Subject: welding robot for long beams

We supply complete lines to steelwork shops. Our customers still tack and weld built-up I- and H-beams by hand. We want to offer them an arc welding robot for long beams, including the stands that hold the work. We expect to sell twelve a year.

The beams are up to 12 m long and 1,500 kg, 150 to 850 mm deep, with flanges 100 to 300 mm wide and never wider than the beam is deep. A beam lies with its web level. An overhead crane lowers it in, and turns it over for the second pair of seams. The two upper seams of a 12 m beam should take no more than 40 minutes at an arc speed of 0.4 m/min. Running 10 m empty should take under 70 seconds. Flanges need at least 8 kN at each clamping point to close them on the web.

Each welding head must carry 15 kg. Our water-cooled 400 A torches sit on collision mounts for flange ISO 9409-1-50-4-M6. Wire comes on S300 spools. Spatter and grinding dust are everywhere, and welding current must not pass through any bearing or guide.

The machine gets a strip of concrete floor 16 m by 4.2 m, and nothing may stand higher than 4.2 m. Anchors are allowed. The whole machine should weigh under 6 t. Supply is 380 V, 50 Hz, three-phase. The control cabinet is a separate order.

We aim at EUR 180,000 ex works. The builder has laser cutting, lathes, press brakes, long-bed and small mills, welding and painting. Foundries, forges, gear cutters, moulders, printing bureaus, board assemblers and the usual catalogue dealers are within reach.

**Design reasoning**

**Two seams in forty minutes**

Two seams of 12 m are 24 m of weld. One torch at 0.4 m/min needs 60 minutes, so I need two arcs. Each takes half the beam: both heads weld the far seam in one direction, 6 m apart, then come back along the near seam. That is 30 minutes of arc plus short moves.

A portal over the beam would carry two heads, but it needs a second track in front of the work. A carriage as deep as mine, 1,080 mm, would bring the depth from 3,655 to 4,735 mm, and I have 4,200. So I stand two separate columns on one track behind the beam, each with a cantilever boom over it. Parked at the track's ends with their saddles drawn back, they leave the crane a clear drop.

Six-axis arms on the carriages would also reach. A straight fillet needs only travel, cross, lift, a swivel to face either flange and a tilt. The price aim decides for five axes built from catalogue drives.

**Reaching over the beam**

The flange on the operator's side always meets the same fixed jaw, 2,045 mm in front of the track's centre. For beams 150 to 850 deep with 10 mm flanges, the swivel axis must work from about 1,310 to 2,010 mm out. The ram covers 1,060 to 2,060 between its buffers, and 1,090 to 2,030 between its limit switches.

The boom is fixed and a saddle runs along it. Raising the whole boom on the column would lift its 140 kg tube as well, so I put a short ram on the saddle and lift about 97 kg with payload. Saddle, ram, wrist and payload come to about 148 kg, or 1,450 N, acting 1,748 mm beyond the column head's edge. A 250 x 250 x 8 tube (I = 7.3 x 10^7 mm4) bends 0.17 mm under that. A 150 x 150 x 8 tube would bend 0.85 mm.

That load also acts 1,660 mm in front of the front rail. With rails 800 apart it takes 1,450 x 1,660 / 800 = 3.0 kN off the rear one, which is more than the rest of the carriage puts there. Plain wheels cannot pull down, so each carriage runs on four size 35 profile-rail blocks.

The column is a 500 x 600 octagon of 8 mm plate: two half shells, each folded four times, with ribs inside. At 24 columns a year a casting pattern has little to pay for it. The same holds for the other structure: laser-cut S235 plate and sawn hollow section, welded, then milled where rails, racks and joints sit.

**Fourteen metres of straight track**

Six sections of 2,400 mm stand on anchored sleepers with levelling screws. Their beams are 120 x 200 x 5 hollow section, about 700 kg in all. Cast-iron beams with 20 mm walls would weigh 2,300 kg, and the extra 1,600 would take the machine over 6 t. Rails and racks bridge the section joints. A rack of 382 teeth measures 2,400.18 mm, so its screw holes are slots, which take up the creep against the sections.

**What each axis needs and gets**

- Travel: about 1.1 t at 1 m/s² needs 1,100 N, plus chain drag. A 750 W servo, 50:1 and a 30-tooth module 2 pinion give 2.39 x 50 x 0.9 / 0.030 = 3,585 N, limited to 3,500. The pinion then loads the reducer's shaft with 3,725 N; its tapered-roller bearings take 5,500 in running. The short peak of 5,800 N gives 6,170, which the supplier must confirm.
- Cross: 400 W, 50:1 and 20 teeth, limited to 2,000 N, for 148 kg.
- Lift: 950 N of weight against 2,000 N from a 400 W servo, a 1.5:1 belt and a 20 x 5 ball screw. A broken belt would drop the ram, so a second brake sits on the screw itself: 1.5 N m against 950 x 0.005 / 2π = 0.76 N m.
- Swivel: its axis is plumb, so it only accelerates the head: about 3.5 kg m², of which the payload is 15 x 0.424² = 2.7, at 3 rad/s² needs some 10 N m. 100 W, 25:1 and a 5:1 ring gear give 35.
- Tilt: 15 kg at the wire tip, 600 mm from the axis and 45 degrees over, is 62 N m. Arm, torch and hose add about 18. The 100:1 strain-wave gear gives 87. This is the tightest axis.

The wrist's housing, plates and arm are 6061 aluminium, since the ram lifts every kilogram of it. Pilots and pins locate each joint from the spindle to the torch clamp, so a replaced part returns the tip close to its place.

**Holding any beam level**

Two fixed stands about 0.9 m apart would leave 5.5 m of a 12 m beam hanging at each end; set wide apart, they could not take a short one. Mine slide 2,800 mm outward on two floor rails, which puts the supports 6,493 apart and leaves 2,750 hanging. The crane could draw them along, but a hook that pulls sideways can swing loose and hit someone. So two hand-lever hoists, rated for 250 kg and with 3 m of chain, come with each machine, one for each floor rail so that the stand doesn't skew and jam. They hook into holes in the stand's legs and into lugs on the rails, at the middle and 3,850 mm to either side. A stand of about 360 kg at a friction of 0.3 takes 360 x 9.81 x 0.3 = 1,060 N, and one hoist alone pulls 2,450. The stands are then clamped by hand; drives for a setting made once a batch don't fit the price.

On each stand a bearer, 100 x 20 on edge, hangs between two rests on screw jacks and carries the beam at any depth. If the crane lands the whole 15 kN on one bearer, mid-span stress is 15,000 x 1,574 / 4 / 33,333 = 177 MPa, under the 225 of S235 this thick. But a load let go suddenly counts double, and 2 x 177 = 354 MPa would bend such a bearer under the beam. So both bearers are of S690 plate, equally thick but dearer, which yields only at 690. A narrow beam beside the fixed jaw puts 10.3 kN of the 15 on one jack, or 20.6 if let go suddenly; the jack is rated for 25. The bearer's pin, 25 mm across and loaded up to 16.4 from its root, then sees 20,600 x 16.4 / 1,534 = 220 MPa, too near its 225 to pass: the pin must be of a stronger steel, and load-tested, before release. The bearer's top moves from 560 to 728 mm, so the web of any listed beam can lie at 740.

One jaw is fixed. The other is drawn in by a 750 W servo, 10:1 and a 25 x 10 ball screw, limited to 12 kN. At the web's height that bends the 80 x 60 jaw with 12,000 x 300 / 48,000 = 75 MPa at its foot.

**Current, cables and wire**

The return leads bolt to the fixed jaws' bare pads. Pads and bearers are insulated from the stands, and feeder and torch from ram and arm, so the welding circuit bypasses every guide and screw. Separate earth wires let the cabinet detect a fault. Energy chains feed carriage, saddle and stand; on the boom, a shelf in the chain parts welding cables from signal leads. The wrist's harness has plugs at both ends and passes the spindle's 30 mm bore.

**Putting it up and keeping it running**

Track first: dowel, level, anchor, then rails and racks. Stands follow, then decks with their drives, columns and booms. Ram and saddle are built on the bench and hung on the boom as one unit. The swivel drive is pushed into mesh and locked from above, with the ring gear in place. The lift motor comes out upward on its slide, and hatches open on the cable bends.

One collision needs care, that of the two carriages. Each carriage has a distance sensor that cuts both travel drives at 1,900 mm between columns. If that fails, the buffers meet at 1,560, where the wire tips, each swung 424 mm inward, are still 90 apart.

**Against the brief**

- 12 m length: met; the torches cover about 6,340 mm either side of the middle before a limit switch trips.
- 1,500 kg: met on two stands, where half the load, let go suddenly, gives a pin 110 MPa of its 225; until stronger pins are fitted and load-tested, one stand takes the whole weight only if the crane sets it down gently.
- Depth 150 to 850: met; the jaws take 135 to 945.
- Flanges 100 to 300: met; the bearers level the web up to 360.
- 40 minutes: met, about 31.
- 10 m empty: met, 60 s at 167 mm/s.
- 8 kN clamping: to be tested. I estimate 9.5 kN on the work after friction in the jaw's shoes.
- 15 kg a head: not shown yet. Tilt uses 80 of 87 N m, and 18 of those are estimated; arm, torch and hose must be weighed, and if they take up the rest, the tilt drive goes up a size. The collision mount's release load is to be tested with it.
- Floor strip: met, 14.44 x 3.66 m.
- Height: met, about 3.8 m over the wire liner's arch with the ram up and the saddle drawn back.
- Mass: met on estimate, a little over 5 t.
- Torch flange, spool and 380 V: met; the arm has four M6 on a 50 mm circle, the hub takes a 300 mm spool, and the power sources run on 380 V three-phase. The cabinet must supply the servo drives' 230 V.
- Current kept out of guides: met by layout; insulation to be tested on each machine.
- Spatter and dust: to be tested; the runner blocks have seals and scrapers, brushes sweep the travel racks, and shields cover the saddle.
- EUR 180,000: not costed. Five axes, plate weldments, stands set by hand and catalogue drives serve it.

Some weak spots stay open. The swivel has no hard stop and relies on its encoder; if that loses its position, harness and hose are overtwisted, so a trailing stop or an independent limit must be added. The travel racks are open to dust, so each carriage has a brush on either side of its pinion, under the drive plate, to sweep the teeth. The model leaves out the two hand-lever hoists, so they must be ordered apart from its parts. The long torch arm's sideways give is still to be worked out, and then measured.

design.py (build123d, millimetres) builds the pieces and their assembly, and ends with product, the parts list, where each made piece names the folder of its shop programs. Its other words: bodies: what moves as one, the first standing still; joins: how the copies of a body hold; joints: a tree, each at 0 in the pose drawn; stops: copies that meet at the end of a range; loops: pins that close a linkage; couples: gears, screws, belts and cables; cables: drawn only; order: each copy with the way it comes from, and how far; show: about six seconds of the product at work; stands: false if it is held, hung or bolted down; mounted: what a wall, door or bench holds; carries: the load of its use; yearly: how many are made in a year; spec: the ratings, loads, sizes and flows of such a product; drives: what moves each axis; tools: tool points with their payload. Part 1 of 7:

FILE: design.py
"""Twin-column arc welding robot for long beams: two five-axis columns on one floor track, and two clamping stands."""

from collections import namedtuple
from math import acos, atan2, cos, degrees, hypot, pi, radians, sin, tan

from build123d import *


# Sizes of a column are those of the left one, from its own centre: +x points to the middle of the machine, z is from the floor.

# ---------------------------------------------------------------- catalogue sizes
Guide = namedtuple("Guide", "w h pitch screw sink_d sink block_w block_l top gap across along depth")
G35 = Guide(34, 29, 80, 8, 14, 12, 70, 138, 55, 7.5, 50, 72, 13)  # ISO 12090-1 profile rail, size 35
G25 = Guide(23, 22, 60, 6, 11, 9, 48, 84, 40, 5.5, 35, 35, 10)  # size 25
G20 = Guide(20, 17.5, 60, 5, 9.5, 8.5, 44, 77.5, 30, 4.6, 32, 36, 7)  # size 20
Servo = namedtuple("Servo", "frame pilot circle screw shaft key reach flange length torque brake")
S750 = Servo(80, 70, 90, 6, 19, 6, 35, 8, 160, 2.39, 3.2)  # 750 W
S400 = Servo(60, 50, 70, 5, 14, 5, 30, 7, 145, 1.27, 1.5)  # 400 W
S100 = Servo(40, 30, 46, 4, 8, 3, 25, 5, 115, 0.32, 0.32)  # 100 W
Reducer = namedtuple("Reducer", "d length flange pilot spigot circle screw shaft reach plate key end servo shift", defaults=[0])
X_REDUCER = Reducer(90, 125, 16, 70, 18, 85, 6, 22, 56, 15, 6, 8, S750)  # size 90 with a square flange and tapered-roller bearings; its shaft's end is tapped to DIN 332
Y_REDUCER = Reducer(70, 100, 16, 60, 18, 70, 5, 16, 48, 12, 5, 5, S400)  # size 70 of the same series
C_REDUCER = Y_REDUCER._replace(length=90, servo=S100, circle=82, shift=0.3)  # its screws pass its flange from above, so the mesh is set and locked with the wrist in place
CLAMP_REDUCER = Reducer(80, 94, 0, 60, 3, 70, 6, 20, 40, 15, 6, 6, S750)  # round size 80; it drives through a coupling
Chain = namedtuple("Chain", "w h r pitch wall bar lugs screw lower upper")
CLEAR = {3: 3.4, 4: 4.5, 5: 5.5, 6: 6.6, 8: 9, 10: 11, 12: 13.5, 16: 17.5, 20: 22}  # ISO 273 clearance holes
PITCH = {3: 0.5, 4: 0.7, 5: 0.8, 6: 1, 8: 1.25, 10: 1.5, 12: 1.75}
MODULE, PRESSURE_ANGLE, BACKLASH, SWIVEL_BACKLASH = 2, 20, 0.15, 0.04  # tooth thinning; each drive shifts to set its mesh
TOOTH = pi * MODULE
RACK, RACK_HOLE, RACK_PITCH, RACK_BORE, RACK_SINK = 24, 8, 120, 7, 7  # rack 24 x 24; its screws lie 8 from its back
RACK_SLOT = 4  # the travel racks' holes are so much longer than wide: 2.5 of play each way along the track
ADAPTER, COLLAR, LEAD_IN, PLAY = 12, 2, 0.5, 0.05
HUB_WALL, HUB_SCREW_Z, FLAT = 6, 18, 0.5
CHAIN_LUG, CHAIN_PLATE, CHAIN_GAP = 40, 8, 2
SWITCH_D, SWITCH_L, SWITCH_GAP = 12, 50, 2  # inductive switch M12x1 that senses at 4; its thread sets the gap
WASHER, WASHER_8, WASHER_12, THICK_WASHER = (6.4, 12, 1.6), (8.4, 16, 1.6), (13, 24, 2.5), (6.4, 17, 3)  # ISO 7089 M6, M8 and M12; DIN 7349 M6
END_WASHER = (30, 3)  # across, thick
DIAMOND, DIAMOND_FIT = (0.2, 0.8), 0.02  # a diamond pin's land and width, as shares of its diameter; its head (f7) is so much under size and its shank (r6) over
PIN_ROOM = 0.3  # a diamond pin is pressed to its hole's floor, and the other hole's floor keeps it there within this
EDGE_BREAK = 0.3  # the chamfer on cut edges that a hand meets

# ---------------------------------------------------------------- track
SECTIONS, SECTION_L, SECTION_TEETH = 6, 2400, 382  # the sections of the track: how many, how long, and the teeth of a rack
RACK_L, END_RACK_L = SECTION_TEETH * TOOTH, SECTION_L / 2 - 1  # the racks are set from the middle outward by a gauge in their teeth, in the play of their slots
TRACK_END = SECTIONS * SECTION_L / 2
SLEEPER_W, SLEEPER_T, SLEEPER_Y, SLEEPER_PITCH = 120, 16, (-560, 820), 800
ANCHOR_Y, LEVEL_X, TRACK_EARTH_Y = (-515, 535), 28, 562
BEAM_W, BEAM_H, BEAM_WALL = 120, 200, 5
RAIL_Y, REAR_BEAM_Y = 400, 415
STRIP_T, RAIL_STRIP_W, RACK_STRIP_W, DATUM_H = 18, 50, 80, 5
BEAM_TOP = SLEEPER_T + BEAM_H
RAIL_Z = BEAM_TOP + STRIP_T
X_RACK_Y, X_TEETH = 437, 30  # the rack's back
X_PINION_Y = X_RACK_Y + RACK - MODULE + MODULE * X_TEETH / 2
TRAY_Y, TRAY_W, TRAY_H, TRAY_T, TRAY_WINDOW = 690, 188, 100, 2, (185, 28)
TRAY_FOOT, TRAY_SCREWS, X_CHAIN_SCREWS = (40, 232), 212, 150  # the trough's screws stand outside, clear of the chain
GLIDE_BAR, GLIDE_SCREWS = (750, 20, 10), (-340, -220, 220, 340)
TRAY_FLOOR = SLEEPER_T + TRAY_T
END_T, END_H = 20, 380
TRACK_LUG, TRACK_BOLTS, TRACK_DOWEL = (70, 140, 18), 80, (12, 30)
FLOOR_RAIL_H, FLOOR_RAIL_W, FLOOR_FLANGE, FLOOR_WEB, FLOOR_RAIL_L = 96, 100, 8, 5, 14400  # HEA 100
SCREWS_DRAWN = 4  # every hole of a rail or rack has its screw; each fourth is drawn, on short rails each second
BASE_BOX, BASE_BOX_Y = (400, 200, 160), 950

# ---------------------------------------------------------------- carriage and column
COLUMN_X = 1960
PAD = (140, 100, 46)
PAD_Z = RAIL_Z + G35.top
DECK_X, DECK_Y, DECK_T = (-460, 740), (-500, 580), 24  # ground from plate of 25; its nose keeps the two torches apart at any tilt
DECK_Z = PAD_Z + PAD[2]
DECK_TOP = DECK_Z + DECK_T
BLOCK_X = (-370, 390)
DRIVE_PAD_X, DRIVE_PLATE, DRIVE_WINDOW = 125, (350, 130), 130
RACK_BRUSH, RACK_BRUSH_X, RACK_BRUSH_SCREWS, RACK_BRUSH_GAP = (50, 30, 42), 90, 30, 0.5  # long, deep, high; one on either side of the travel pinion
TOW_X, TOW_W, TOW_T, TOW_SCREWS, TOW_Z, TOW_END = 250, 100, 6, (50, 545), 150, (80, 40, 6.5)  # where the energy chain's lowered end hangs
RANGER, RANGER_X, RANGER_Y, RANGER_SCREWS = (60, 30, 50), 690, (-200, 60), 44  # each looks past the other, at the other's torch cooler
X_BUFFER = (40, 40, 8)  # across, long, stud
X_OUT = TRACK_END - COLUMN_X + DECK_X[0] - X_BUFFER[1]
TRAVEL = (-X_OUT, X_OUT + 2 * (COLUMN_X - DECK_X[1] - X_BUFFER[1]))  # from the track's end to the other carriage, parked at its own
DOG_T, X_DOG, Y_DOG = 12, (100, 180), (60, 40)  # the switches trip half a dog before the buffers
X_SWITCH = (-420, (BEAM_W + DOG_T) / 2 - RAIL_Y)
X_FIXED_END = SECTION_L / 2 - SLEEPER_PITCH
X_CHAIN = Chain(180, 46, 175, 125, 8, 4, X_CHAIN_SCREWS, 6, 4300, 4300 + X_FIXED_END - COLUMN_X + TOW_X)
X_CHAIN_SAG = (200, 1300, 750, 150, 800)  # the upper run leaves the bend, lands, lifts off before its end, and is level again; radius
GLIDE_Z = TRAY_FLOOR + X_CHAIN.h - GLIDE_BAR[2] / 2
FLANGE, FLANGE_T = (640, 740), 23  # faced after welding from plate of 25
FLANGE_BOLTS = [(x, y) for x in (-288, -96, 96, 288) for y in (-338, 338)] + [(x, y) for x in (-288, 288) for y in (-113, 113)]
FLANGE_DOWELS, DOWEL = [(-288, -225), (288, 225)], (12, 40)  # m6 in H7, set with retaining compound; the bolts carry the load
COLUMN_W, COLUMN_D, COLUMN_CHAMFER, SHELL_T, SHELL_R = 500, 600, 80, 8, 12
SHELL_Z, SHELL_H = DECK_TOP + FLANGE_T, 1666
RIB_Z, RIB_T, RIB_WEB = (750, 1200, 1650), 6, (30, -5)  # the cables are tied to its web: width, y
RIB_GAP = 1  # a rib stands on the front wall, and so far clear of the other walls
HEAD_LIP, FOOT_T = 12, 18
COLUMN_TOP = SHELL_Z + SHELL_H + FLANGE_T
HEAD_BOLTS = [(s * x, y) for s in (-1, 1) for x, y in ((165, -265), (190, -138), (190, 18), (165, 240))]
HEAD_DOWELS = [(-200, 160), (200, 160)]
FLANGE_HOLD_DOWN, HEAD_HOLD_DOWN = [(x, y) for x in (-220, 220) for y in (-150, 150)], [(x, y) for x in (-100, 100) for y in (-200, 85)]  # screws hold the plates there for facing
CABLE_HOLE, CABLE_Y, ENTRY_Z, BOX_ENTRY, COLUMN_EARTH = 120, -40, 660, 40, (-130, 700)
HATCH, HATCH_COVER, HATCH_CIRCLE, HATCH_Z = 150, (190, 3), 172, (830, 1450)  # a hand reaches each bend and tie of the cables inside
LUG, LUG_HOLES = (200, 60, 12), [(35, 0), (85, 0)]
REGULATOR_AT, STOP_AT, SPOOL_AT = (-50, 1800), (-200, 970), (160, 1100)
SPOOL, SPOOL_LIFT = (300, 100, 52), 30  # EN ISO 544 spool S300
SOURCE, COOLER_H, SOURCE_AT = (230, 460, 360), 230, (455, -70)
SOURCE_HOLES = [(x, y) for x in (-80, 80) for y in (-260, 260)]
SOURCE_SOCKETS = (100, 70, 12)  # apart, above its foot, long
BOX, BOX_WALL, BOX_Z = (340, 300, 110), 2, 1120
BOX_SCREWS, LID_SCREWS = (240, 220), (320, 280)
BOX_GLANDS, TRUNK_GLAND, TERMINALS = {-100: 8, -50: 5, 0: 10, 50: 5, 100: 8}, (14, 8), (296, 18, 70, -74)  # each gland grips one lead: x and diameter
BOARD, BOARD_HOLES, BOARD_X, BOARD_LIFT = (120, 80, 1.6), [(x, y) for x in (-55, 0, 55) for y in (-35, 35)], -98, 10
BOARD_INPUTS, BOARD_OUTLETS, BOARD_EDGE, POLE = (-42, -28, -14, 14, 28), (-27.5, 16, 42), 34.5, 3.5  # its terminals: five switches; controller, valve, supply

# ---------------------------------------------------------------- boom and saddle
BOOM, BOOM_WALL, BOOM_L, BOOM_REAR = 250, 8, 2400, 110
BOOM_FRONT = BOOM_REAR - BOOM_L
BOOM_Z = COLUMN_TOP + FOOT_T + BOOM / 2
BOOM_TOP = BOOM_Z + BOOM / 2
BOOM_END_T, BOOM_EXIT_Y = 10, -1100
GUSSET, GUSSET_Y, GUSSET_X = (125, 225, 10), (-215, -60, 95), 90
Y_STRIP_W, Y_STRIP_L, Y_RAIL_L, Y_RAIL_Z = 40, 1900, 1440, 80
Y_STRIP_Y, Y_RAIL_Y = BOOM_FRONT + 10 + Y_STRIP_L / 2, BOOM_FRONT + 15 + Y_RAIL_L / 2
Y_RAIL_X = BOOM / 2 + STRIP_T
Y_RACK_X, Y_RACK_Y, Y_RACK_TEETH, Y_TEETH, Y_RACK_STRIP_X = 88, -1690, 180, 20, 86
Y_RACK_L = round(Y_RACK_TEETH * TOOTH)
Y_PINION = (Y_RACK_X + RACK - MODULE + MODULE * Y_TEETH / 2, -130)
Y_TRAY, Y_TRAY_Y, Y_TRAY_SCREWS = (920, 128, 40), -1820, (840, 76)
MAST, MAST_Z, MAST_FOOT = (20, 640), BOOM_TOP - 100, (80, 100, 12)
MAST_AT = ((BOOM + MAST[0]) / 2, -170)
SADDLE_Y, CROSS = -1660, (-400, 600)
SADDLE, SADDLE_T = (410, 364), 19.5  # ground from plate of 20
SADDLE_X = Y_RAIL_X + G25.top
SADDLE_FACE = SADDLE_X + SADDLE_T
SADDLE_MID = SADDLE_X + SADDLE_T / 2
Y_BLOCKS, Z_BLOCKS = (300, 2 * Y_RAIL_Z), (104, 200)
SHIELD_T, SHIELD_SCREWS, SHIELD_REACH, SHIELD_UNDER = 8, (-130, 130), 270, 30
Y_BUFFER, Y_BUFFER_AT, CROSS_STOP = (25, 17, 6), (158, 20), (50, 40, 25)
TIP_EAR, TIP_BOLT_X, TIP_BOLT_OUT = 20, 105, 10  # the bolt in the tip's ear meets the shelf when the buffer is squeezed by 7.5
Y_SWITCH, Z_SWITCH, LEAD_SLOT = (110, -35), (45, 170), (150, 98)  # the lift's switches trip 10 before its buffers
LIFT_STOP, LIFT_STOP_SCREWS, Z_BUFFER, Z_BUFFER_AT = (24, 58, 25), (24, 12), (20, 15, 6), (13, 42)  # two buffers on each stop: from the saddle, apart
SHELF_X, SHELF_SCREWS, GUARD_SCREWS, GUARD_T = 85, (-180, -60, 60, 180), (-120, 120), 3
SHELF_Z, SHELF_EDGE = BOOM_Z + SADDLE[1] / 2, SADDLE_FACE - 1
SHELF_TOP = SHELF_Z + Y_REDUCER.plate
HANGER_Y, HANGER_W, HANGER_T, HANGER_X, HANGER_SCREWS = 150, 60, 4, 100, [(145, -15), (145, 15)]
Y_FIXED_END = Y_TRAY_Y + Y_TRAY_SCREWS[0] / 2
Y_CHAIN = Chain(108, 52, 100, 60, 6, 4, Y_TRAY_SCREWS[1], 5, 590, 590 - Y_FIXED_END + SADDLE_Y + HANGER_Y)
STOREY, DIVIDER = 11, 3  # a shelf in the chain parts the welding cables and hoses from the servo and signal leads
SPLITTER, SPLITTER_SCREWS, SPLITTER_AT, SADDLE_EARTH = (110, 30, 30), 124, (140, 15), (150, 194)
TABLE_X, TABLE_Y, TABLE_W, TABLE_T, TABLE_R, TABLE_APRON, TABLE_CLAMP_X = (-55, 360), 370, 200, 4, 40, 80, 290  # carries the leads from the cross chain to their hanging loops
TABLE_Z = BOOM_TOP + TRAY_T + 2 * Y_CHAIN.r - 3
BRACKET_T, BRACKET_AT, BRACKET_SCREWS = 10, (142, 146), (36, 32)

# ---------------------------------------------------------------- ram
LIFT, LIFT_WORK = (-300, 300), 280  # from buffer to buffer; the working stroke each way ends inside the switches
RAM, RAM_WALL, RAM_Z, RAM_L = (100, 140), 4, 1754, 920
Z_STRIP, Z_RAIL_L = (20, 28), 900
Z_RAIL_X = SADDLE_FACE + G20.top
RAM_X = Z_RAIL_X + Z_STRIP[1] + RAM[0] / 2
RAM_MID, RAM_TOP = RAM_Z + RAM_L / 2, RAM_Z + RAM_L
LIFT_STOP_Z = RAM_L / 2 - LIFT[1] - Z_BUFFER[1] - LIFT_STOP[2] / 2  # above and below the saddle's middle
RAM_FOOT_T, RAM_CAP_T, RAM_LIP = 18, 12, 4
RAM_SPLITTER_Z, RAM_EARTH_Z, RAM_LUG, RAM_LUG_AT = 2295, 2400, (30, 100, 8), (60, 2075)
RAM_WINDOW, RAM_HATCH, RAM_HATCH_SCREWS, RAM_HATCH_Z = (56, 140), (84, 170, 4), (70, 150), 2580  # opens on the lift motor's plug
SERVO_COUPLER, SIGNAL_COUPLER, COUPLER_L, COUPLERS = 20, 16, (35, 45), (32, 40, 0, -30)  # threads; length inside and outside, with the plugs; their grid in the hatch
SCREW_D, SCREW_LEAD, SCREW_END, SCREW_X = 20, 5, 15, -79  # ball screw 20 x 5, from the ram's centre
BEARING_D, BEARING_W, BEARING_LIP, BEARING_FLOAT = 32, 9, 27, 2  # the lower bearing, 6002, floats
THRUST_D, THRUST_W, THRUST_LIP = 35, 11, 29  # a pair of 7202 B carries the ram
BEARING_CAP, BEARING_CAP_SCREWS = (36, 64, 4), 48
OVERHANG = SCREW_X - 24
NUT_BLOCK, NUT_D, NUT_FLANGE, NUT_CIRCLE = (54, 58, 50), 36, (58, 44, 10), 47  # DIN 69051-5 nut, by its four holes at 45 degrees
NUT_BLOCK_SCREWS = [(y, z) for y in (-20, 20) for z in (-17, 0)]
LIFT_PLATE_T, LIFT_SCREWS, RETAINER, RETAINER_SCREWS = 28, (72, 122), (46, 104, 12), 52
LIFT_PLATE_Z = RAM_TOP + RAM_CAP_T
LIFT_TOP = LIFT_PLATE_Z + LIFT_PLATE_T
MOTOR_WINDOW, MOTOR_SLIDE, TENSION_SCREWS, TENSION_HOLE = (68, 104), (154, 106, 10), (84, 80), 9  # 1.5 of play each way tensions the belt
BRAKE, BRAKE_CIRCLE, BRAKE_SINK, STAND_OFF = (56, 32), 47, 4.5, (10, 35)  # a second brake on the screw itself holds the ram with belt or motor off
SLIDE_Z = LIFT_TOP + STAND_OFF[1]
COVER_Z = SLIDE_Z + MOTOR_SLIDE[2]
BELT_CENTRES, SCREW_PULLEY_D, MOTOR_PULLEY_D, PULLEY_H, BELT_W = 79.6, 46.6, 30.7, 20, 15  # HTD 285-5M on 30 and 20 teeth
COVER, COVER_WALL, COVER_SCREWS = (60, 32), 2.5, 76
FEEDER_Z, FEEDER_PAD, FEEDER_PAD_SCREWS, FEEDER_SCREWS = 2200, (100, 290, 12), (60, 260), (76, 200)
FEEDER, FEEDER_MOTOR, INSULATOR_T = (110, 180, 150), (84, 110, 70), 20
FEEDER_GEAR, FEEDER_GEAR_SCREWS = (100, 114, 40), (76, 90)  # the motor's gear case
FEEDER_X = RAM_X + RAM[0] / 2 + FEEDER_PAD[2] + INSULATOR_T
WIRE_X = 110  # the wire's line above the feeder's foot
WIRE_LINE = FEEDER_X + WIRE_X
OUTRIGGER, OUTRIGGER_T, OUTRIGGER_Y, OUTRIGGER_Z = (185, 110, 70), 12, 45, (2395, 2630)  # reach, rise, root
Arm = namedtuple("Arm", "side front length")
LOW_ARM, TOP_ARM, ARM_WALL = Arm(30, -70, 620), Arm(40, -90, 880), 2

# ---------------------------------------------------------------- wrist
SWIVEL_POSE, SWIVEL, TILT = (-15, -65), 180, 45
SWIVEL_MIDDLE = (0, -180)  # the hose hangs straight from the feeder, and wraps half a turn either way
HOUSING, HOUSING_H, HOUSING_SCREWS, HOUSING_DOWELS, HOUSING_DOWEL = 120, 152, (72, 96), 104, (6, 20)
HOUSING_Z = RAM_Z - RAM_FOOT_T - HOUSING_H
HOUSING_ROOM, WINDOW, WINDOW_Z = 84, (70, 24), 95
SPINDLE_D, SPINDLE_BORE, SPINDLE_FLANGE, SPINDLE_CIRCLE, SEAL = 40, 30, (76, 11), 60, (48, 62, 7)
SWIVEL_BEARING, SPACER_H, LOCK_NUT = (68, 15), 15, (58, 9)  # 7008 and KM8
BEARING_NIP = 0.04  # the outer rings and their spacer are so much longer than their seat, and the swivel plate clamps them
RING_TEETH, RING_T, C_TEETH = 100, 20, 20
C_PINION_Y = MODULE * (RING_TEETH + C_TEETH) / 2
RING_Z = HOUSING_Z - 45
SHROUD, SHROUD_WALL, SHROUD_H, SHROUD_MOUTH, SHROUD_WELL = (212, 100), 3, 50, 190, (48, 62)
SPINDLE_DOWEL, SEAL_SEAT, SEAL_LIP = (8, 50), 9, 52
YOKE, YOKE_T, CHEEK_T, YOKE_SCREWS, YOKE_DOWELS = (130, -43, 60), 20, 15, (-48, 0, 48), 48
TILT_Z, TIP_DROP = 1350, 600
WAVE_FLANGE, WAVE_CIRCLE, WAVE_PILOT, WAVE_OUT, WAVE_BOLTS, WAVE_L, WAVE_NOSE = (107, 10), 96, 86, 67, 42, 60, 23  # strain-wave gear, size 25
BRACE, BRACE_SCREWS, BRACE_YOKE_SCREWS = (90, 20, 50, 12), (-40, 50, 135), (-12, 2, 16)  # a rib on each side of the yoke: reach at top and foot, drop under the axis, thick
ARM_T, ARM_HUB, ARM_END, ARM_PILOT, ARM_SLOT, ARM_SLOT_X = 40, 110, 72, 20, (230, 30), 210
ARM_DOWEL_CIRCLE, TILT_STOP_R, TILT_OVERRUN = 55, 85, 2
PIN_SHANK, PLATE_PIN_SHANK, ARM_PIN_SHANK = 10, 7, 13  # so deep a pin is pressed in: as a rule, in the swivel plate, and at the torch arm's hub
TOOL_CIRCLE, TOOL_PILOT = 50, (31.5, 5)  # tool flange ISO 9409-1-50-4-M6, with its pin of 6
ARM_Y = YOKE[1] - WAVE_NOSE
TORCH_ANGLE, CLAMP_UP, MOUNT_OFFSET, TORCH_L = 35, 215, 55, 310
MOUNT_AT = (CLAMP_UP * sin(radians(TORCH_ANGLE)) - MOUNT_OFFSET * cos(radians(TORCH_ANGLE)),
            CLAMP_UP * cos(radians(TORCH_ANGLE)) + MOUNT_OFFSET * sin(radians(TORCH_ANGLE)) - TIP_DROP)
ARM_L, MOUNT_TURN = hypot(*MOUNT_AT), 90 - TORCH_ANGLE - degrees(atan2(*MOUNT_AT[::-1]))
MOUNT, MOUNT_FOOT, MOUNT_SCREWS, MOUNT_DOWELS, MOUNT_DOWEL = (64, 40), 12, 24, 28, (8, 20)
CLAMP, CLAMP_SCREW_X, SENSOR_X, SLIT = (-78, 42, 52, 44), 29, -28, 2
SLEEVE_D, BARREL_D, BARREL_COLLAR, NOZZLE = 34, 28, (36, 6), (22, 15.9, 79.4)
STICK_OUT, SENSOR_T = 15, 35

# ---------------------------------------------------------------- stands; x from the stand's centre, toward the middle
STAND_X, STAND_Y, BED_L = 530, -1680, 1420
BED_BEAM, BED_X, BED_TOP = (50, 140, 5), 200, 390
WAY, WAY_X, TONGUE = (70, 20), 190, (20, 16)  # the tongue on its inner edge is milled after welding
WAY_TOP = BED_TOP + WAY[1]
LEG_T, LEG_W, LEG_WINDOW = 15, 450, (300, 120, 260)  # window: wide, high, z
STAND_FOOT, FLOOR_RAIL_Y, FOOT_BOLTS = (550, 200, 20), 760, [(-245, -68), (245, 68)]
FOOT_TOP = FLOOR_RAIL_H + STAND_FOOT[2]
STAND_SHIFT, RAIL_STOP = 2800, (40, 60, 20)  # each stand slides so far outward: a beam of 12 m then lies on bearers 6,500 apart, and sags under 2
S_CHAIN = Chain(72, 35, 105, 50, 6, 4, 36, 5, 60, 60 + STAND_SHIFT / 2)  # lies on its side in a covered duct behind the far floor rail
DUCT, DUCT_T, DUCT_LIP, DUCT_GAP, DUCT_SCREWS, DUCT_Y = (1800, 258, 85), 3, 28, 180, 720, SLEEPER_Y[0] - 2  # the leads come in by the gap between the two stands' ducts
STAND_TOW_X, STAND_TOW, STAND_TOW_SCREWS = -80, (80, 20, 8), 50
S_FIXED_END, S_FIXED_Y = STAND_TOW_X - STAND_SHIFT / 2, DUCT_Y - 2 * DUCT_T - S_CHAIN.h / 2
S_MOVING_Y, S_CHAIN_Z = S_FIXED_Y - 2 * S_CHAIN.r, DUCT_T + S_CHAIN.w / 2
FLOOR_COVER, FLOOR_COVER_T, FLOOR_COVER_BRIM = (132, 15.5), 1.5, 22  # over the stands' leads, under the track
BED_DUCT, BED_DUCT_X, BED_DUCT_Y = (80, 40, 3), 60, (-1990, -850)  # carries them under the bed
RAIL_CLAMP, RAIL_CLAMP_HEEL, RAIL_CLAMP_RELIEF = (40, 64, 30), (14, 22), 3
PULL_LUG, PULL_LUG_X, PULL_HOLE, LEG_PULL = (80, 70, 12), 3850, 30, (185, 60)  # for the hand-lever hoists that draw the stands; their hooks stand 335 to 3,145 apart
WORK, WORK_FLANGE, WORK_WEB, WORK_Z, WORK_Y = (3400, 470, 120), 10, 8, 680, -2045
CLAMP_RANGE, JAW_OPEN = (-335, 475), 20  # beams 135 to 945 deep
JAW, JAW_Z, JAW_GUSSETS = (80, 60, 360), 440, 50
JAW_PAD, JAW_PAD_Z, JAW_LEAD_IN, JAW_PAD_BOLTS = (80, 50, 200), 620, (30, 52), (660, 760)
JAW_INSULATOR, PAD_BUSH = (90, 5), (12.2, 18, 10, 28, 4)  # bush: bore, shank and its length, flange and its thickness
JAW_STACK = JAW_PAD[1] + JAW_INSULATOR[1]
FIXED_JAW_Y, SLIDING_JAW_Y = WORK_Y - JAW_STACK, WORK_Y + WORK[1] + JAW_STACK
JAW_BASE, JAW_BOLTS = (450, 150, 30), (2 * WAY_X, 110)
JAW_SLIDE, JAW_SLIDE_Y, SHOE_X, SHOE, SHOE_SEAT, SHOE_SCREWS = (350, 310, 25), SLIDING_JAW_Y - 80, 142, (66, 38), 1, (-135, -95, 95, 135)
CLAMP_Z, CLAMP_SCREW, CLAMP_END, CLAMP_LEAD = 330, 25, 20, 10  # ball screw 25 x 10
PILLOW, PILLOW_HOLES, PILLOW_ROWS, FIXED_L, LOOSE_L = (88, 60, 34), 70, 30, 52, 26  # BK20 and BF20
FIXED_Y, LOOSE_Y, CLAMP_DRIVE_Y = -1974, -1015, -2095
TIE, TIE_SEAT, THRUST_BAR, MOTOR_PLATE, MOTOR_PLATE_SCREWS = (350, 84, 25), (150, 5, 9), (50, 16, 10), (130, 98), 110
CLAMP_NUT, NUT_LUG, NUT_LUG_Y, COUPLING = (40, 80, 62, 12, 51), (150, 25), JAW_SLIDE_Y + 50, (55, 66)
COUPLING_SCREWS, CLAMP_KEY_L, CLAMP_KEY_Z = (12, 54), 28, -58  # a key on each shaft carries the torque; the set screws only keep the hubs in place
ROOF, ROOF_T, ROOF_Z, ROOF_SCREWS, ROOF_LUG = (54, 16), 2, 386, 22, (40, 24, 12)  # over the clamp's screw
POST, POST_WALL, POST_X, POST_Y, POST_TOP, POST_CAP_T, POST_PIN_X = 80, 8, -30, 805, 790, 12, 20
POST_FACE = POST_X + POST / 2
POST_RAIL_L, POST_RAIL_Z, FIN = 420, 575, (35, 10)
REST_Z, REST, REST_T, REST_GUSSET = 760, (135, 76), 20, (12, 110, 35, 190)  # gusset: thick, drop and width of its knee, drop of its tail
REST_BACK, REST_BACK_T, REST_EARS, REST_EAR_Z = 290, 18, (116, 24), 742  # faced after welding from plate of 20; the ears' tops are the upper stop
REST_BLOCK_Z = (540, 690)  # two runner blocks take the bearer's offset and drag as a pair of forces
REST_X = POST_FACE + G25.top
JACK_X, JACK_Z, JACK_FOOT, JACK, JACK_HOLES = 125, 350, (105, 140, 14), (95, 100, 90), (80, 118)  # screw jack of 25 kN; the heaviest beam, landed on one stand, gives it 10.3 kN, or 20.6 if let go suddenly
JACK_SCREW, JACK_HEAD, JACK_HEAD_PLATE, WORM_AT, WORM_SHAFT = 30, 56, (36, 14), (40, 45), 14  # Tr30x6
WORM_R = WORM_AT[0] - JACK_SCREW / 2 - 1
JACK_SHELF_T, JACK_TAIL, WHEEL_D, WHEEL_X, WHEEL_HANDLE = 20, 50, 160, 56, (20, 65, 62)  # handle: across, long, radius
BEARER, BEARER_EYE, BEARER_NECK, BEARER_SLOT = (100, 20), 30, 70, (-3, 11)  # it hangs between a stand's two rests, which bring the web of any beam level with the jaws
BEARER_PIN, BEARER_PIN_IN, BEARER_BUSH, BEARER_PLAY = (25, 49), 18, (25.1, 35, 10.7, 44, 5), 0.6  # a pair of bushes leaves the rolled plate 1.4 of end play
BEARER_Y, BEARER_Z = POST_Y - BEARER_PIN_IN, WORK_Z - BEARER[0] / 2
BEARER_X = REST_X + REST_BACK_T + BEARER_BUSH[4] + BEARER_BUSH[2]
STAND_STOP_Z = 660
REST_RANGE = (JACK_Z - REST_Z + REST_BACK, POST_TOP - REST_EAR_Z)  # the rest's back meets the shelf or the cap while both blocks are on their rail
BEARER_TILT = degrees(atan2(REST_RANGE[1] - REST_RANGE[0], 2 * BEARER_Y))

# ---------------------------------------------------------------- leads and hoses
LEADS = {  # diameters
    "mains": 18, "return 1": 14, "return 2": 14, "weld 1": 14, "weld 2": 14, "gas": 10, "water 1": 8, "water 2": 8, "feeder": 8, "control": 10, "earth": 6, "saddle earth": 5, "ram earth": 5,
    "travel": 10, "cross": 10, "lift": 10, "tilt": 10, "swivel": 8, "sensor": 7, "saddle trunk": TRUNK_GLAND[1], "ram trunk": TRUNK_GLAND[1], "clamp": 10, "stop": 8, "stand earth": 5,
}
LEAD_CLAMP, LEAD_PINCH = (30, 24), 0.4  # a clamp's grooves are so much shallower than their leads
LINER_D, LINER_GLAND, LINER_LUG_T, LINER_R, LINER_CROWN = 7, (12, 20), 8, (400, 550), 3480  # the wire's liner: its glands, the radii of its riser and its arch
LINER_AT, LINER_Z = (-COLUMN_W / 2 - LUG[2] - SPOOL_LIFT - SPOOL[1] / 2, 280), (1330, 2010)  # its inlet stands over the spool's rim

UP, DOWN, IN, OUT, FRONT, BACK = (0, 0, 1), (0, 0, -1), (1, 0, 0), (-1, 0, 0), (0, -1, 0), (0, 1, 0)
BASE = (Align.CENTER, Align.CENTER, Align.MIN)
HANG = (Align.CENTER, Align.CENTER, Align.MAX)
CENTRE = [(0, 0)]


# ================================================================ patterns and features
def face(x=0, y=0, z=0, up=UP, along=None):
    """A work plane through a point; its normal is up."""
    return Plane((x, y, z), along or (BACK if up in (IN, OUT) else IN), up)


def grid(dx, dy, x=0, y=0):
    return [(x + i * dx / 2, y + j * dy / 2) for i in (-1, 1) for j in (-1, 1)]


def two(dx, dy, x=0, y=0):
    return [(x - dx / 2, y - dy / 2), (x + dx / 2, y + dy / 2)]


def row(count, pitch, x=0, y=0):
    return [(x + (k - (count - 1) / 2) * pitch, y) for k in range(count)]


def ring_of(d, count=4, start=45):
    return [(d / 2 * cos(a := radians(start + k * 360 / count)), d / 2 * sin(a)) for k in range(count)]


def around(points, pattern):
    return [(x + u, y + v) for x, y in points for u, v in pattern]


def swapped(points):
    return [(y, x) for x, y in points]


def lanes(gap, *names):
    """Where leads lie side by side, from their middle."""
    widths = [LEADS[name] + gap for name in names]
    return {name: sum(widths[:n]) + (widths[n] - sum(widths)) / 2 for n, name in enumerate(names)}


def rail_holes(guide, length, x=0, y=0):
    return row(round(length / guide.pitch), guide.pitch, x, y)


def rack_holes(length, y=0):
    return row(round(length / RACK_PITCH), RACK_PITCH, 0, y)


def block_holes(guide):
    return grid(guide.along, guide.across)


def drill(plane, points, d, depth):
    """Holes into the part that is being built."""
    with Locations(plane), Locations(*points):
        Cylinder(d / 2, depth, align=HANG, mode=Mode.SUBTRACT)


def pierce(points, d):
    """Holes in the sketch that is being drawn."""
    with Locations(*points):
        Circle(d / 2, mode=Mode.SUBTRACT)


def outline(*points):
    """A polygon in the sketch that is being drawn, whichever way round its points run."""
    area = sum(a[0] * b[1] - b[0] * a[1] for a, b in zip(points, points[1:] + points[:1]))
    Polygon(*(points if area > 0 else points[::-1]), align=None)


def lead_in(part, d, *heights):
    """A chamfer on the round edges of that diameter at those heights."""
    chamfer([e for e in part.edges().filter_by(GeomType.CIRCLE) if abs(2 * e.radius - d) < 0.01 and any(abs(e.arc_center.Z - z) < 0.01 for z in heights)], LEAD_IN)


def turned(*points):
    """The half section of a round piece, as (radius, z)."""
    with BuildSketch(Plane.XZ) as section:
        outline(*points)
    return section.sketch


def octagon(grow=0):
    """The column's section; grow moves every side outward."""
    x, y, c = COLUMN_W / 2 + grow, COLUMN_D / 2 + grow, COLUMN_CHAMFER + grow * (1 - tan(pi / 8))
    return [(x, y - c), (x - c, y), (c - x, y), (-x, y - c), (-x, c - y), (c - x, -y), (x - c, -y), (x, c - y)]


def round_both(d0, d1, distance):
    """The outline round two circles, the first at the origin and the second on +x."""
    lean = acos((d0 - d1) / 2 / distance)
    first, second = [(x + d / 2 * cos(lean), d / 2 * sin(lean)) for x, d in ((0, d0), (distance, d1))]
    with BuildSketch() as shape:
        with BuildLine():
            Line(first, second)
            ThreePointArc(second, (distance + d1 / 2, 0), (second[0], -second[1]))
            Line((second[0], -second[1]), (first[0], -first[1]))
            ThreePointArc((first[0], -first[1]), (-d0 / 2, 0), first)
        make_face()
    return shape.sketch


def folded(plane, points, t, r):
    """The section of a folded sheet: its middle line through points, with inside radius r."""
    with BuildSketch(plane) as section:
        with BuildLine():
            FilletPolyline(*points, radius=r + t / 2)
        trace(line_width=t)
    return section.sketch


def involute(teeth, thinning=BACKLASH):
    """A spur gear's outline, with a tooth on +x."""
    pitch = MODULE * teeth / 2
    base, root, tip = pitch * cos(radians(PRESSURE_ANGLE)), pitch - 1.25 * MODULE, pitch + MODULE
    roll = lambda r: tan(acos(base / max(r, base))) - acos(base / max(r, base))
    half = lambda r: (TOOTH / 2 - thinning) / (2 * pitch) + roll(pitch) - roll(r)
    low = max(base, root)
    with BuildSketch() as gear:
        with BuildLine():
            for k in range(teeth):
                spot = lambda r, side, k=k: (r * cos(a := 2 * pi * k / teeth + side * half(r)), r * sin(a))
                for side in (-1, 1):
                    ThreePointArc(spot(low, side), spot(pitch, side), spot(tip, side))
                    if low > root:
                        Line(spot(root, side), spot(low, side))
                RadiusArc(spot(tip, -1), spot(tip, 1), -tip)
                RadiusArc(spot(root, 1), spot(root, -1, k + 1), -root)
        make_face()
    return gear.sketch


def tube(w, h, wall, length):
    """A cold-formed hollow section (EN 10219) along z, about its middle."""
    with BuildPart() as piece:
        with BuildSketch():
            RectangleRounded(w, h, 2 * wall)
            RectangleRounded(w - 2 * wall, h - 2 * wall, wall, mode=Mode.SUBTRACT)
        extrude(amount=length / 2, both=True)
    return piece.part


def break_rims(piece):
    """Chamfers a plate's outline on both faces."""
    chamfer([edge for side in piece.faces().filter_by(Plane.XY) for edge in side.outer_wire().edges()], EDGE_BREAK)


def plate(w, h, t, *holes, r=0):
    """A rectangular plate about its middle plane; holes are (points, diameter)."""
    with BuildPart() as piece:
        with BuildSketch():
            RectangleRounded(w, h, r) if r else Rectangle(w, h)
            for points, d in holes:
                pierce(points, d)
        extrude(amount=t / 2, both=True)
    return piece.part


def bush(bore, d, h):
    with BuildPart() as piece:
        Cylinder(d / 2, h, align=BASE)
        drill(face(z=h), CENTRE, bore, h)
    return piece.part


def flanged_bush(bore, d, length, flange, t):
    """The flange stands on z = 0, the shank hangs below it."""
    with BuildPart() as piece:
        revolve(turned((bore / 2, t), (flange / 2, t), (flange / 2, 0), (d / 2, 0), (d / 2, -length), (bore / 2, -length)), Axis.Z)
    return piece.part


def channel_line(w, h, t):
    y = (w - t) / 2
    return [(-y, h), (-y, t / 2), (y, t / 2), (y, h)]


def channel(length, w, h, t, points, d):
    """A folded tray along x, its floor on z = 0."""
    with BuildPart() as piece:
        extrude(folded(Plane.YZ, channel_line(w, h, t), t, t), amount=length / 2, both=True)
        drill(face(z=t), points, d, t)
    return piece.part


# ================================================================ track
def make_sleeper():
    """Ties the two beams and carries the cable tray; y is the machine's."""
    with BuildPart() as sleeper:
        with BuildSketch():
            with Locations((0, sum(SLEEPER_Y) / 2)):
                RectangleRounded(SLEEPER_W, SLEEPER_Y[1] - SLEEPER_Y[0], 10)
            pierce([(LEVEL_X, y) for y in ANCHOR_Y], CLEAR[20])  # for the site's M20 floor anchors
            pierce([(-LEVEL_X, y) for y in ANCHOR_Y], 16)
            pierce([(0, TRACK_EARTH_Y)], 8)
            pierce(two(0, TRAY_SCREWS, y=TRAY_Y) + two(0, X_CHAIN_SCREWS, y=TRAY_Y), 6)
        extrude(amount=SLEEPER_T / 2, both=True)
    return sleeper.part


def make_track_beam():
    return tube(BEAM_W, BEAM_H, BEAM_WALL, SECTION_L)


def make_track_lug():
    """Joins one section to the next: a facing pair, milled after welding, shares a dowel; each passes one bolt and is tapped for the other"""
    passes, takes = two(0, TRACK_BOLTS)
    return plate(*TRACK_LUG, ([passes], CLEAR[16]), ([takes], 16), (CENTRE, TRACK_DOWEL[0]))


def make_rail_strip():
    """Seat of the front rail, milled and tapped after welding."""
    return plate(SECTION_L, RAIL_STRIP_W, STRIP_T, (rail_holes(G35, SECTION_L), G35.screw))


DATUM_Y = RAIL_Y + G35.w / 2 - REAR_BEAM_Y, X_RACK_Y - REAR_BEAM_Y


def make_rack_strip():
    """Seat of the rear rail and the rack, which lie against the two sides of its rib; the front rail is set parallel from the carriage"""
    with BuildPart() as strip:
        add(plate(SECTION_L, RACK_STRIP_W, STRIP_T, (rail_holes(G35, SECTION_L, y=RAIL_Y - REAR_BEAM_Y), G35.screw), (rack_holes(SECTION_L, X_RACK_Y + RACK_HOLE - REAR_BEAM_Y), 6)))
        with Locations((0, sum(DATUM_Y) / 2, STRIP_T / 2)):
            Box(SECTION_L, DATUM_Y[1] - DATUM_Y[0], DATUM_H, align=BASE)
    return strip.part


END_VENTS = [(x, SLEEPER_T + BEAM_H / 2) for x in (-RAIL_Y, REAR_BEAM_Y)]  # they vent the beams, and hold the plate for chamfering


def make_track_end():
    """Closes both beams and stops the carriage's buffer"""
    front, rear, shoulder, crown = -RAIL_Y - BEAM_W / 2 - 10, REAR_BEAM_Y + BEAM_W / 2 + 10, RAIL_Z + G35.h, 120
    with BuildPart() as end:
        with BuildSketch() as shape:
            outline((front, 0), (rear, 0), (rear, shoulder), (crown, END_H), (-crown, END_H), (front, shoulder))
            fillet(shape.vertices(), 10)
            with Locations((0, BEAM_TOP / 2 + 20)):
                SlotOverall(520, 120, mode=Mode.SUBTRACT)
            pierce(END_VENTS, CLEAR[6])
        extrude(amount=END_T / 2, both=True)
    return end.part


def make_travel_dog():
    """Trips the carriage's limit switch"""
    return plate(*X_DOG, DOG_T, r=5)


# ================================================================ carriage and column
X_BLOCKS = [(x, y) for x in BLOCK_X for y in (-RAIL_Y, RAIL_Y)]
DRIVE_SCREWS = grid(2 * DRIVE_PAD_X + G35.across, G35.along)


TOW_HOLES = two(TOW_SCREWS[0], 0, TOW_X, TOW_SCREWS[1])


def make_deck():
    (x0, x1), (y0, y1) = DECK_X, DECK_Y
    with BuildPart() as deck:
        with BuildSketch():
            with Locations(((x0 + x1) / 2, (y0 + y1) / 2)):
                RectangleRounded(x1 - x0, y1 - y0, 20)
            RectangleRounded(360, 460, 60, mode=Mode.SUBTRACT)  # under the column
            with Locations((0, X_PINION_Y)):
                RectangleRounded(DRIVE_WINDOW, DRIVE_WINDOW, 15, mode=Mode.SUBTRACT)
            pierce(around([(0, X_PINION_Y)], DRIVE_SCREWS), 10)  # 1 of play each way sets the backlash
            pierce(around(X_BLOCKS, block_holes(G35)), CLEAR[8])
            pierce(FLANGE_BOLTS, 20)
            pierce(FLANGE_DOWELS, DOWEL[0])
            pierce(around([SOURCE_AT], SOURCE_HOLES) + TOW_HOLES, 8)
            pierce(around([(RANGER_X, y) for y in RANGER_Y], two(RANGER_SCREWS, 0)), 5)
            pierce([X_SWITCH], SWITCH_D)
        extrude(amount=DECK_T / 2, both=True)
        for x, way in zip(DECK_X, (OUT, IN)):
            drill(face(x, up=way), CENTRE, X_BUFFER[2], 24)
    return deck.part


TOW_Y = TRAY_Y - X_CHAIN.w / 2 - 0.5 - TOW_END[2]


def tow_line():
    t = TOW_T
    return [(TOW_SCREWS[1] - 25, DECK_TOP + t / 2), (TOW_Y - t / 2, DECK_TOP + t / 2), (TOW_Y - t / 2, TOW_Z - TOW_END[1] / 2)]


def make_tow_arm():
    """Hangs from the deck beside the trough, and takes the travel chain's lowered end; y and z are the machine's"""
    with BuildPart() as arm:
        extrude(folded(Plane.YZ, tow_line(), TOW_T, TOW_T), amount=TOW_W / 2, both=True)
        drill(face(z=DECK_TOP + TOW_T), two(TOW_SCREWS[0], 0, y=TOW_SCREWS[1]), CLEAR[8], TOW_T)
        drill(face(0, TOW_Y, TOW_Z, BACK), two(TOW_SCREWS[0], 0), CLEAR[6], TOW_T)
    return arm.part


def make_riser():
    """Stands between the deck and a runner block or the drive plate."""
    return plate(*PAD, (block_holes(G35), CLEAR[8]))


def make_drive_plate():
    """Hangs the travel reducer under the deck"""
    r = X_REDUCER
    with BuildPart() as drive_plate:
        add(plate(*DRIVE_PLATE, r.plate, (CENTRE, r.pilot), (ring_of(r.circle), CLEAR[r.screw]), (DRIVE_SCREWS, 8),
                  (around(two(2 * RACK_BRUSH_X, 0), two(RACK_BRUSH_SCREWS, 0)), 5), r=10))
        lead_in(drive_plate, r.pilot, r.plate / 2)
    return drive_plate.part


def make_column_flange():
    with BuildPart() as flange:
        with BuildSketch():
            RectangleRounded(*FLANGE, 20)
            RectangleRounded(COLUMN_W - 100, COLUMN_D - 100, 90, mode=Mode.SUBTRACT)
            pierce(FLANGE_BOLTS, CLEAR[20])
            pierce(FLANGE_HOLD_DOWN, CLEAR[6])
            pierce(FLANGE_DOWELS, DOWEL[0])
        extrude(amount=FLANGE_T / 2, both=True)
    return flange.part


def shell_line():
    """The middle line of half the column's wall, from seam to seam."""
    corners = octagon(-SHELL_T / 2)[:4]
    return [(corners[0][0], 0), *corners, (corners[3][0], 0)]


def make_front_shell():
    with BuildPart() as shell:
        extrude(folded(Plane.XY, shell_line(), SHELL_T, SHELL_R), amount=SHELL_H, dir=UP)
    return shell.part


HATCH_SCREWS = ring_of(HATCH_CIRCLE)


def make_back_shell():
    """Carries the junction box and lets the cables in"""
    back, hatches, (x, z) = face(y=COLUMN_D / 2, z=-SHELL_Z, up=BACK, along=OUT), [(0, z) for z in HATCH_Z], COLUMN_EARTH
    with BuildPart() as shell:
        add(make_front_shell())
        drill(back, [(0, ENTRY_Z)], CABLE_HOLE, SHELL_T)
        drill(back, [(0, BOX_Z)], BOX_ENTRY, SHELL_T)
        drill(back, hatches, HATCH, SHELL_T)
        drill(back, grid(*BOX_SCREWS, y=BOX_Z) + around(hatches, HATCH_SCREWS) + two(2 * x, 0, y=z), 6, SHELL_T)
    return shell.part


def make_hatch_cover():
    """On the column's back and the boom's top"""
    d, t = HATCH_COVER
    with BuildPart() as cover:
        Cylinder(d / 2, t, align=BASE)
        drill(face(z=t), HATCH_SCREWS, CLEAR[6], t)
    return cover.part


def make_column_rib():
    """Keeps the column's section square"""
    corners = octagon(-SHELL_T - RIB_GAP)
    (left, front), (right, _) = corners[5:7]
    with BuildPart() as rib:
        with BuildSketch() as shape:
            outline(*corners[:5], (RIB_GAP + left, front - RIB_GAP), (right - RIB_GAP, front - RIB_GAP), corners[7])
            fillet(shape.vertices(), 3 * SHELL_R)
            RectangleRounded(COLUMN_W - 160, COLUMN_D - 160, 80, mode=Mode.SUBTRACT)
            with Locations((0, RIB_WEB[1])):
                Rectangle(COLUMN_W - 160, RIB_WEB[0])
        extrude(amount=RIB_T / 2, both=True)
    return rib.part


def head_plate(t, bolt, hole):
    with BuildPart() as head:
        with BuildSketch() as shape:
            outline(*octagon(HEAD_LIP))
            fillet(shape.vertices(), 20)
            pierce([(0, CABLE_Y)], hole)
            pierce(HEAD_BOLTS, bolt)
            pierce(HEAD_HOLD_DOWN, CLEAR[6])
            pierce(HEAD_DOWELS, DOWEL[0])
        extrude(amount=t / 2, both=True)
    return head.part


def make_column_head():
    return head_plate(FLANGE_T, 16, 260)


def make_lug():
    """Carries the gas regulator, a stop button or the wire spool."""
    return plate(*LUG, (LUG_HOLES, 6))


def make_liner_bracket():
    """Anchors the liner's inlet over the spool, and its riser at the column's head; the origin is on the liner"""
    wall, near, far, r = -COLUMN_W / 2 - LINER_AT[0], COLUMN_D / 2 - COLUMN_CHAMFER - 15 - LINER_AT[1], SPOOL_AT[0] - 15 - LINER_AT[1], 16
    with BuildPart() as bracket:
        with BuildSketch() as shape:
            outline((wall, far), (wall, near), (r / 2, r), (-r, r), (-r, -r / 2))
            fillet(shape.vertices().sort_by(Axis.X)[:3], 10)
            pierce(CENTRE, LINER_GLAND[0])
        extrude(amount=LINER_LUG_T / 2, both=True)
    return bracket.part


# ================================================================ boom
def make_boom_foot():
    return head_plate(FOOT_T, CLEAR[16], CABLE_HOLE + 20)

def make_boom():
    """Along z, the tip toward +z; +y is its top."""
    middle = BOOM_REAR - BOOM_L / 2
    top, bottom = face(y=BOOM / 2, up=BACK), face(y=-BOOM / 2, up=FRONT)
    with BuildPart() as boom:
        add(tube(BOOM, BOOM, BOOM_WALL, BOOM_L))
        drill(top, [(0, BOOM_EXIT_Y - middle)], CABLE_HOLE, BOOM_WALL)
        drill(top, grid(*Y_TRAY_SCREWS[::-1], y=Y_TRAY_Y - middle), 5, BOOM_WALL)
        drill(top, [(0, CABLE_Y - middle)], HATCH, BOOM_WALL)
        drill(top, around([(0, CABLE_Y - middle)], HATCH_SCREWS), 6, BOOM_WALL)
        drill(bottom, [(0, middle - CABLE_Y)], CABLE_HOLE, BOOM_WALL)
    return boom.part


TIP_BOLT = (TIP_BOLT_X, SHELF_Z + Y_REDUCER.plate / 2 - BOOM_Z)


def make_boom_tip():
    """Closes the boom and stops the saddle's buffer; its ear carries the stop bolt."""
    half, (x, y), land, (ear_x, ear_y) = BOOM / 2 + 5, Y_BUFFER_AT, 20, TIP_BOLT
    with BuildPart() as tip:
        with BuildSketch() as shape:
            outline((-half, -half), (half, -half), (x + land, y - 2 * land), (x + land, y + 2 * land), (ear_x + TIP_EAR, ear_y + TIP_EAR), (ear_x - TIP_EAR, ear_y + TIP_EAR),
                    (ear_x - 3 * TIP_EAR, half), (-half, half))
            fillet(shape.vertices(), 15)
        extrude(amount=BOOM_END_T / 2, both=True)
        break_rims(tip)
        drill(face(z=BOOM_END_T / 2), [TIP_BOLT], 12, BOOM_END_T)
    return tip.part


def make_boom_back():
    return plate(BOOM + 20, BOOM + 10, BOOM_END_T)


def make_gusset():
    base, height, t = GUSSET
    land, snipe = 15, 20
    with BuildPart() as gusset:
        with BuildSketch():
            outline((snipe, 0), (base, 0), (base, land), (land, height), (0, height), (0, snipe))
        extrude(amount=t / 2, both=True)
    return gusset.part


def make_boom_strip():
    """Seat of a cross rail, milled and tapped after welding."""
    return plate(Y_STRIP_L, Y_STRIP_W, STRIP_T, (rail_holes(G25, Y_RAIL_L, x=Y_RAIL_Y - Y_STRIP_Y), G25.screw))


def make_boom_rack_strip():
    return plate(Y_RACK_L, Y_STRIP_W, STRIP_T, (rack_holes(Y_RACK_L, Y_RACK_X + RACK_HOLE - Y_RACK_STRIP_X), 6))


def make_cross_dog():
    """Trips the saddle's limit switch"""
    return plate(*Y_DOG, DOG_T)


def make_cross_stop():
    """Meets the saddle's rear buffer"""
    return plate(*CROSS_STOP)


def make_boom_tray():
    return channel(*Y_TRAY, TRAY_T, grid(*Y_TRAY_SCREWS), CLEAR[5])


def make_mast():
    """Holds the wire liner up by an eye at its top."""
    d, height = MAST
    with BuildPart() as mast:
        Box(d, d, height, align=BASE)
    return mast.part


def make_mast_foot():
    """A collar round the mast, on the boom's top; the origin is on the mast."""
    w, l, t = MAST_FOOT
    with BuildPart() as foot:
        with BuildSketch():
            with Locations((-15, 0)):
                RectangleRounded(w, l, 20)
            Rectangle(MAST[0] + 0.2, MAST[0] + 0.2, mode=Mode.SUBTRACT)
        extrude(amount=t)
    return foot.part


EYE_REACH = RAM_X + RAM[0] / 2 + OUTRIGGER[0] - TOP_ARM.side / 2 - WIRE_LINE


def make_liner_eye():
    """Holds a liner gland on the mast's side, or on the top arm's plumb over the feeder; the origin is on the gland's seat"""
    with BuildPart() as eye:
        with Locations((EYE_REACH, 0)):
            Box(EYE_REACH + LINER_GLAND[0], MAST[0], LINER_LUG_T, align=(Align.MAX, Align.CENTER, Align.MAX))
        drill(face(), CENTRE, LINER_GLAND[0], LINER_LUG_T)
    return eye.part


# ================================================================ saddle
LIFT_SWITCHES = two(0, 2 * Z_SWITCH[1], x=Z_SWITCH[0])
LIFT_STOP_HOLES = around(two(0, 2 * LIFT_STOP_Z), grid(*LIFT_STOP_SCREWS))
BRACKET_HOLES = grid(*BRACKET_SCREWS, *BRACKET_AT)
LIFT_BUFFERS = two(0, Z_BUFFER_AT[1], x=Z_BUFFER_AT[0])


def make_saddle():
    """x is along the boom, y is up."""
    w, h = SADDLE
    with BuildPart() as saddle:
        with BuildSketch():
            Rectangle(w, h)
            pierce(around(grid(*Y_BLOCKS), block_holes(G25)), CLEAR[G25.screw])
            pierce(around(grid(*Z_BLOCKS), swapped(block_holes(G20))), CLEAR[G20.screw])
            pierce(NUT_BLOCK_SCREWS, CLEAR[6])
            pierce([Y_SWITCH, *LIFT_SWITCHES], SWITCH_D)
            pierce(LIFT_STOP_HOLES, CLEAR[6])
            pierce(BRACKET_HOLES, 8)
        extrude(amount=SADDLE_T / 2, both=True)
        drill(face(y=h / 2, up=BACK), [(x, 0) for x in SHELF_SCREWS], 6, 20)
        drill(face(y=-h / 2, up=FRONT), [(x, 0) for x in GUARD_SCREWS], 6, 20)
        for x, way in ((-w / 2, OUT), (w / 2, IN)):
            drill(face(x, up=way), [(y, 0) for y in SHIELD_SCREWS], 6, 20)
    return saddle.part


def make_lift_stop():
    """A fork round the ball screw; its two buffers meet the ram's foot or the bearing retainer. x is from the saddle's face"""
    reach, w, t = LIFT_STOP
    with BuildPart() as stop:
        with BuildSketch():
            Rectangle(reach, w, align=(Align.MIN, Align.CENTER))
            pierce([(-NUT_BLOCK_FOOT, 0)], SCREW_D + 6)
            pierce(LIFT_BUFFERS, Z_BUFFER[2])
        extrude(amount=t / 2, both=True)
        drill(face(up=OUT), grid(*LIFT_STOP_SCREWS), 6, 16)
    return stop.part


SHIELD_HOLES = [(SADDLE_MID, z) for z in SHIELD_SCREWS]


def make_shield():
    """Wraps round the boom's corner at each end of the saddle and keeps spatter off the blocks; x and y are from the boom's centre."""
    top, near, past = SADDLE[1] / 2, BOOM / 2 + 10, Y_RAIL_X + G25.h + 4
    rail_out, rail_in, dog = Y_RAIL_Z + 25, Y_RAIL_Z - 25, Y_SWITCH[1] + 20
    with BuildPart() as shield:
        with BuildSketch() as shape:
            outline((SADDLE_FACE + 10, top), (near, top), (near, rail_out), (past, rail_out), (past, rail_in), (near, rail_in), (near, dog), (past, dog),
                    (past, -rail_out), (near, -rail_out), (near, -near), (SHIELD_UNDER, -near), (SHIELD_UNDER, -top), (SADDLE_FACE + 10, -top),
                    (SHIELD_REACH, -top + 70), (SHIELD_REACH, top - 70))
            fillet(shape.vertices(), 4)
            pierce(SHIELD_HOLES, CLEAR[6])
            pierce([Y_BUFFER_AT], Y_BUFFER[2])
        extrude(amount=SHIELD_T / 2, both=True)
    return shield.part


def pan_line():
    t = GUARD_T
    return [(SHIELD_UNDER + t / 2, 45), (SHIELD_UNDER + t / 2, t / 2), (SADDLE_FACE, t / 2)]
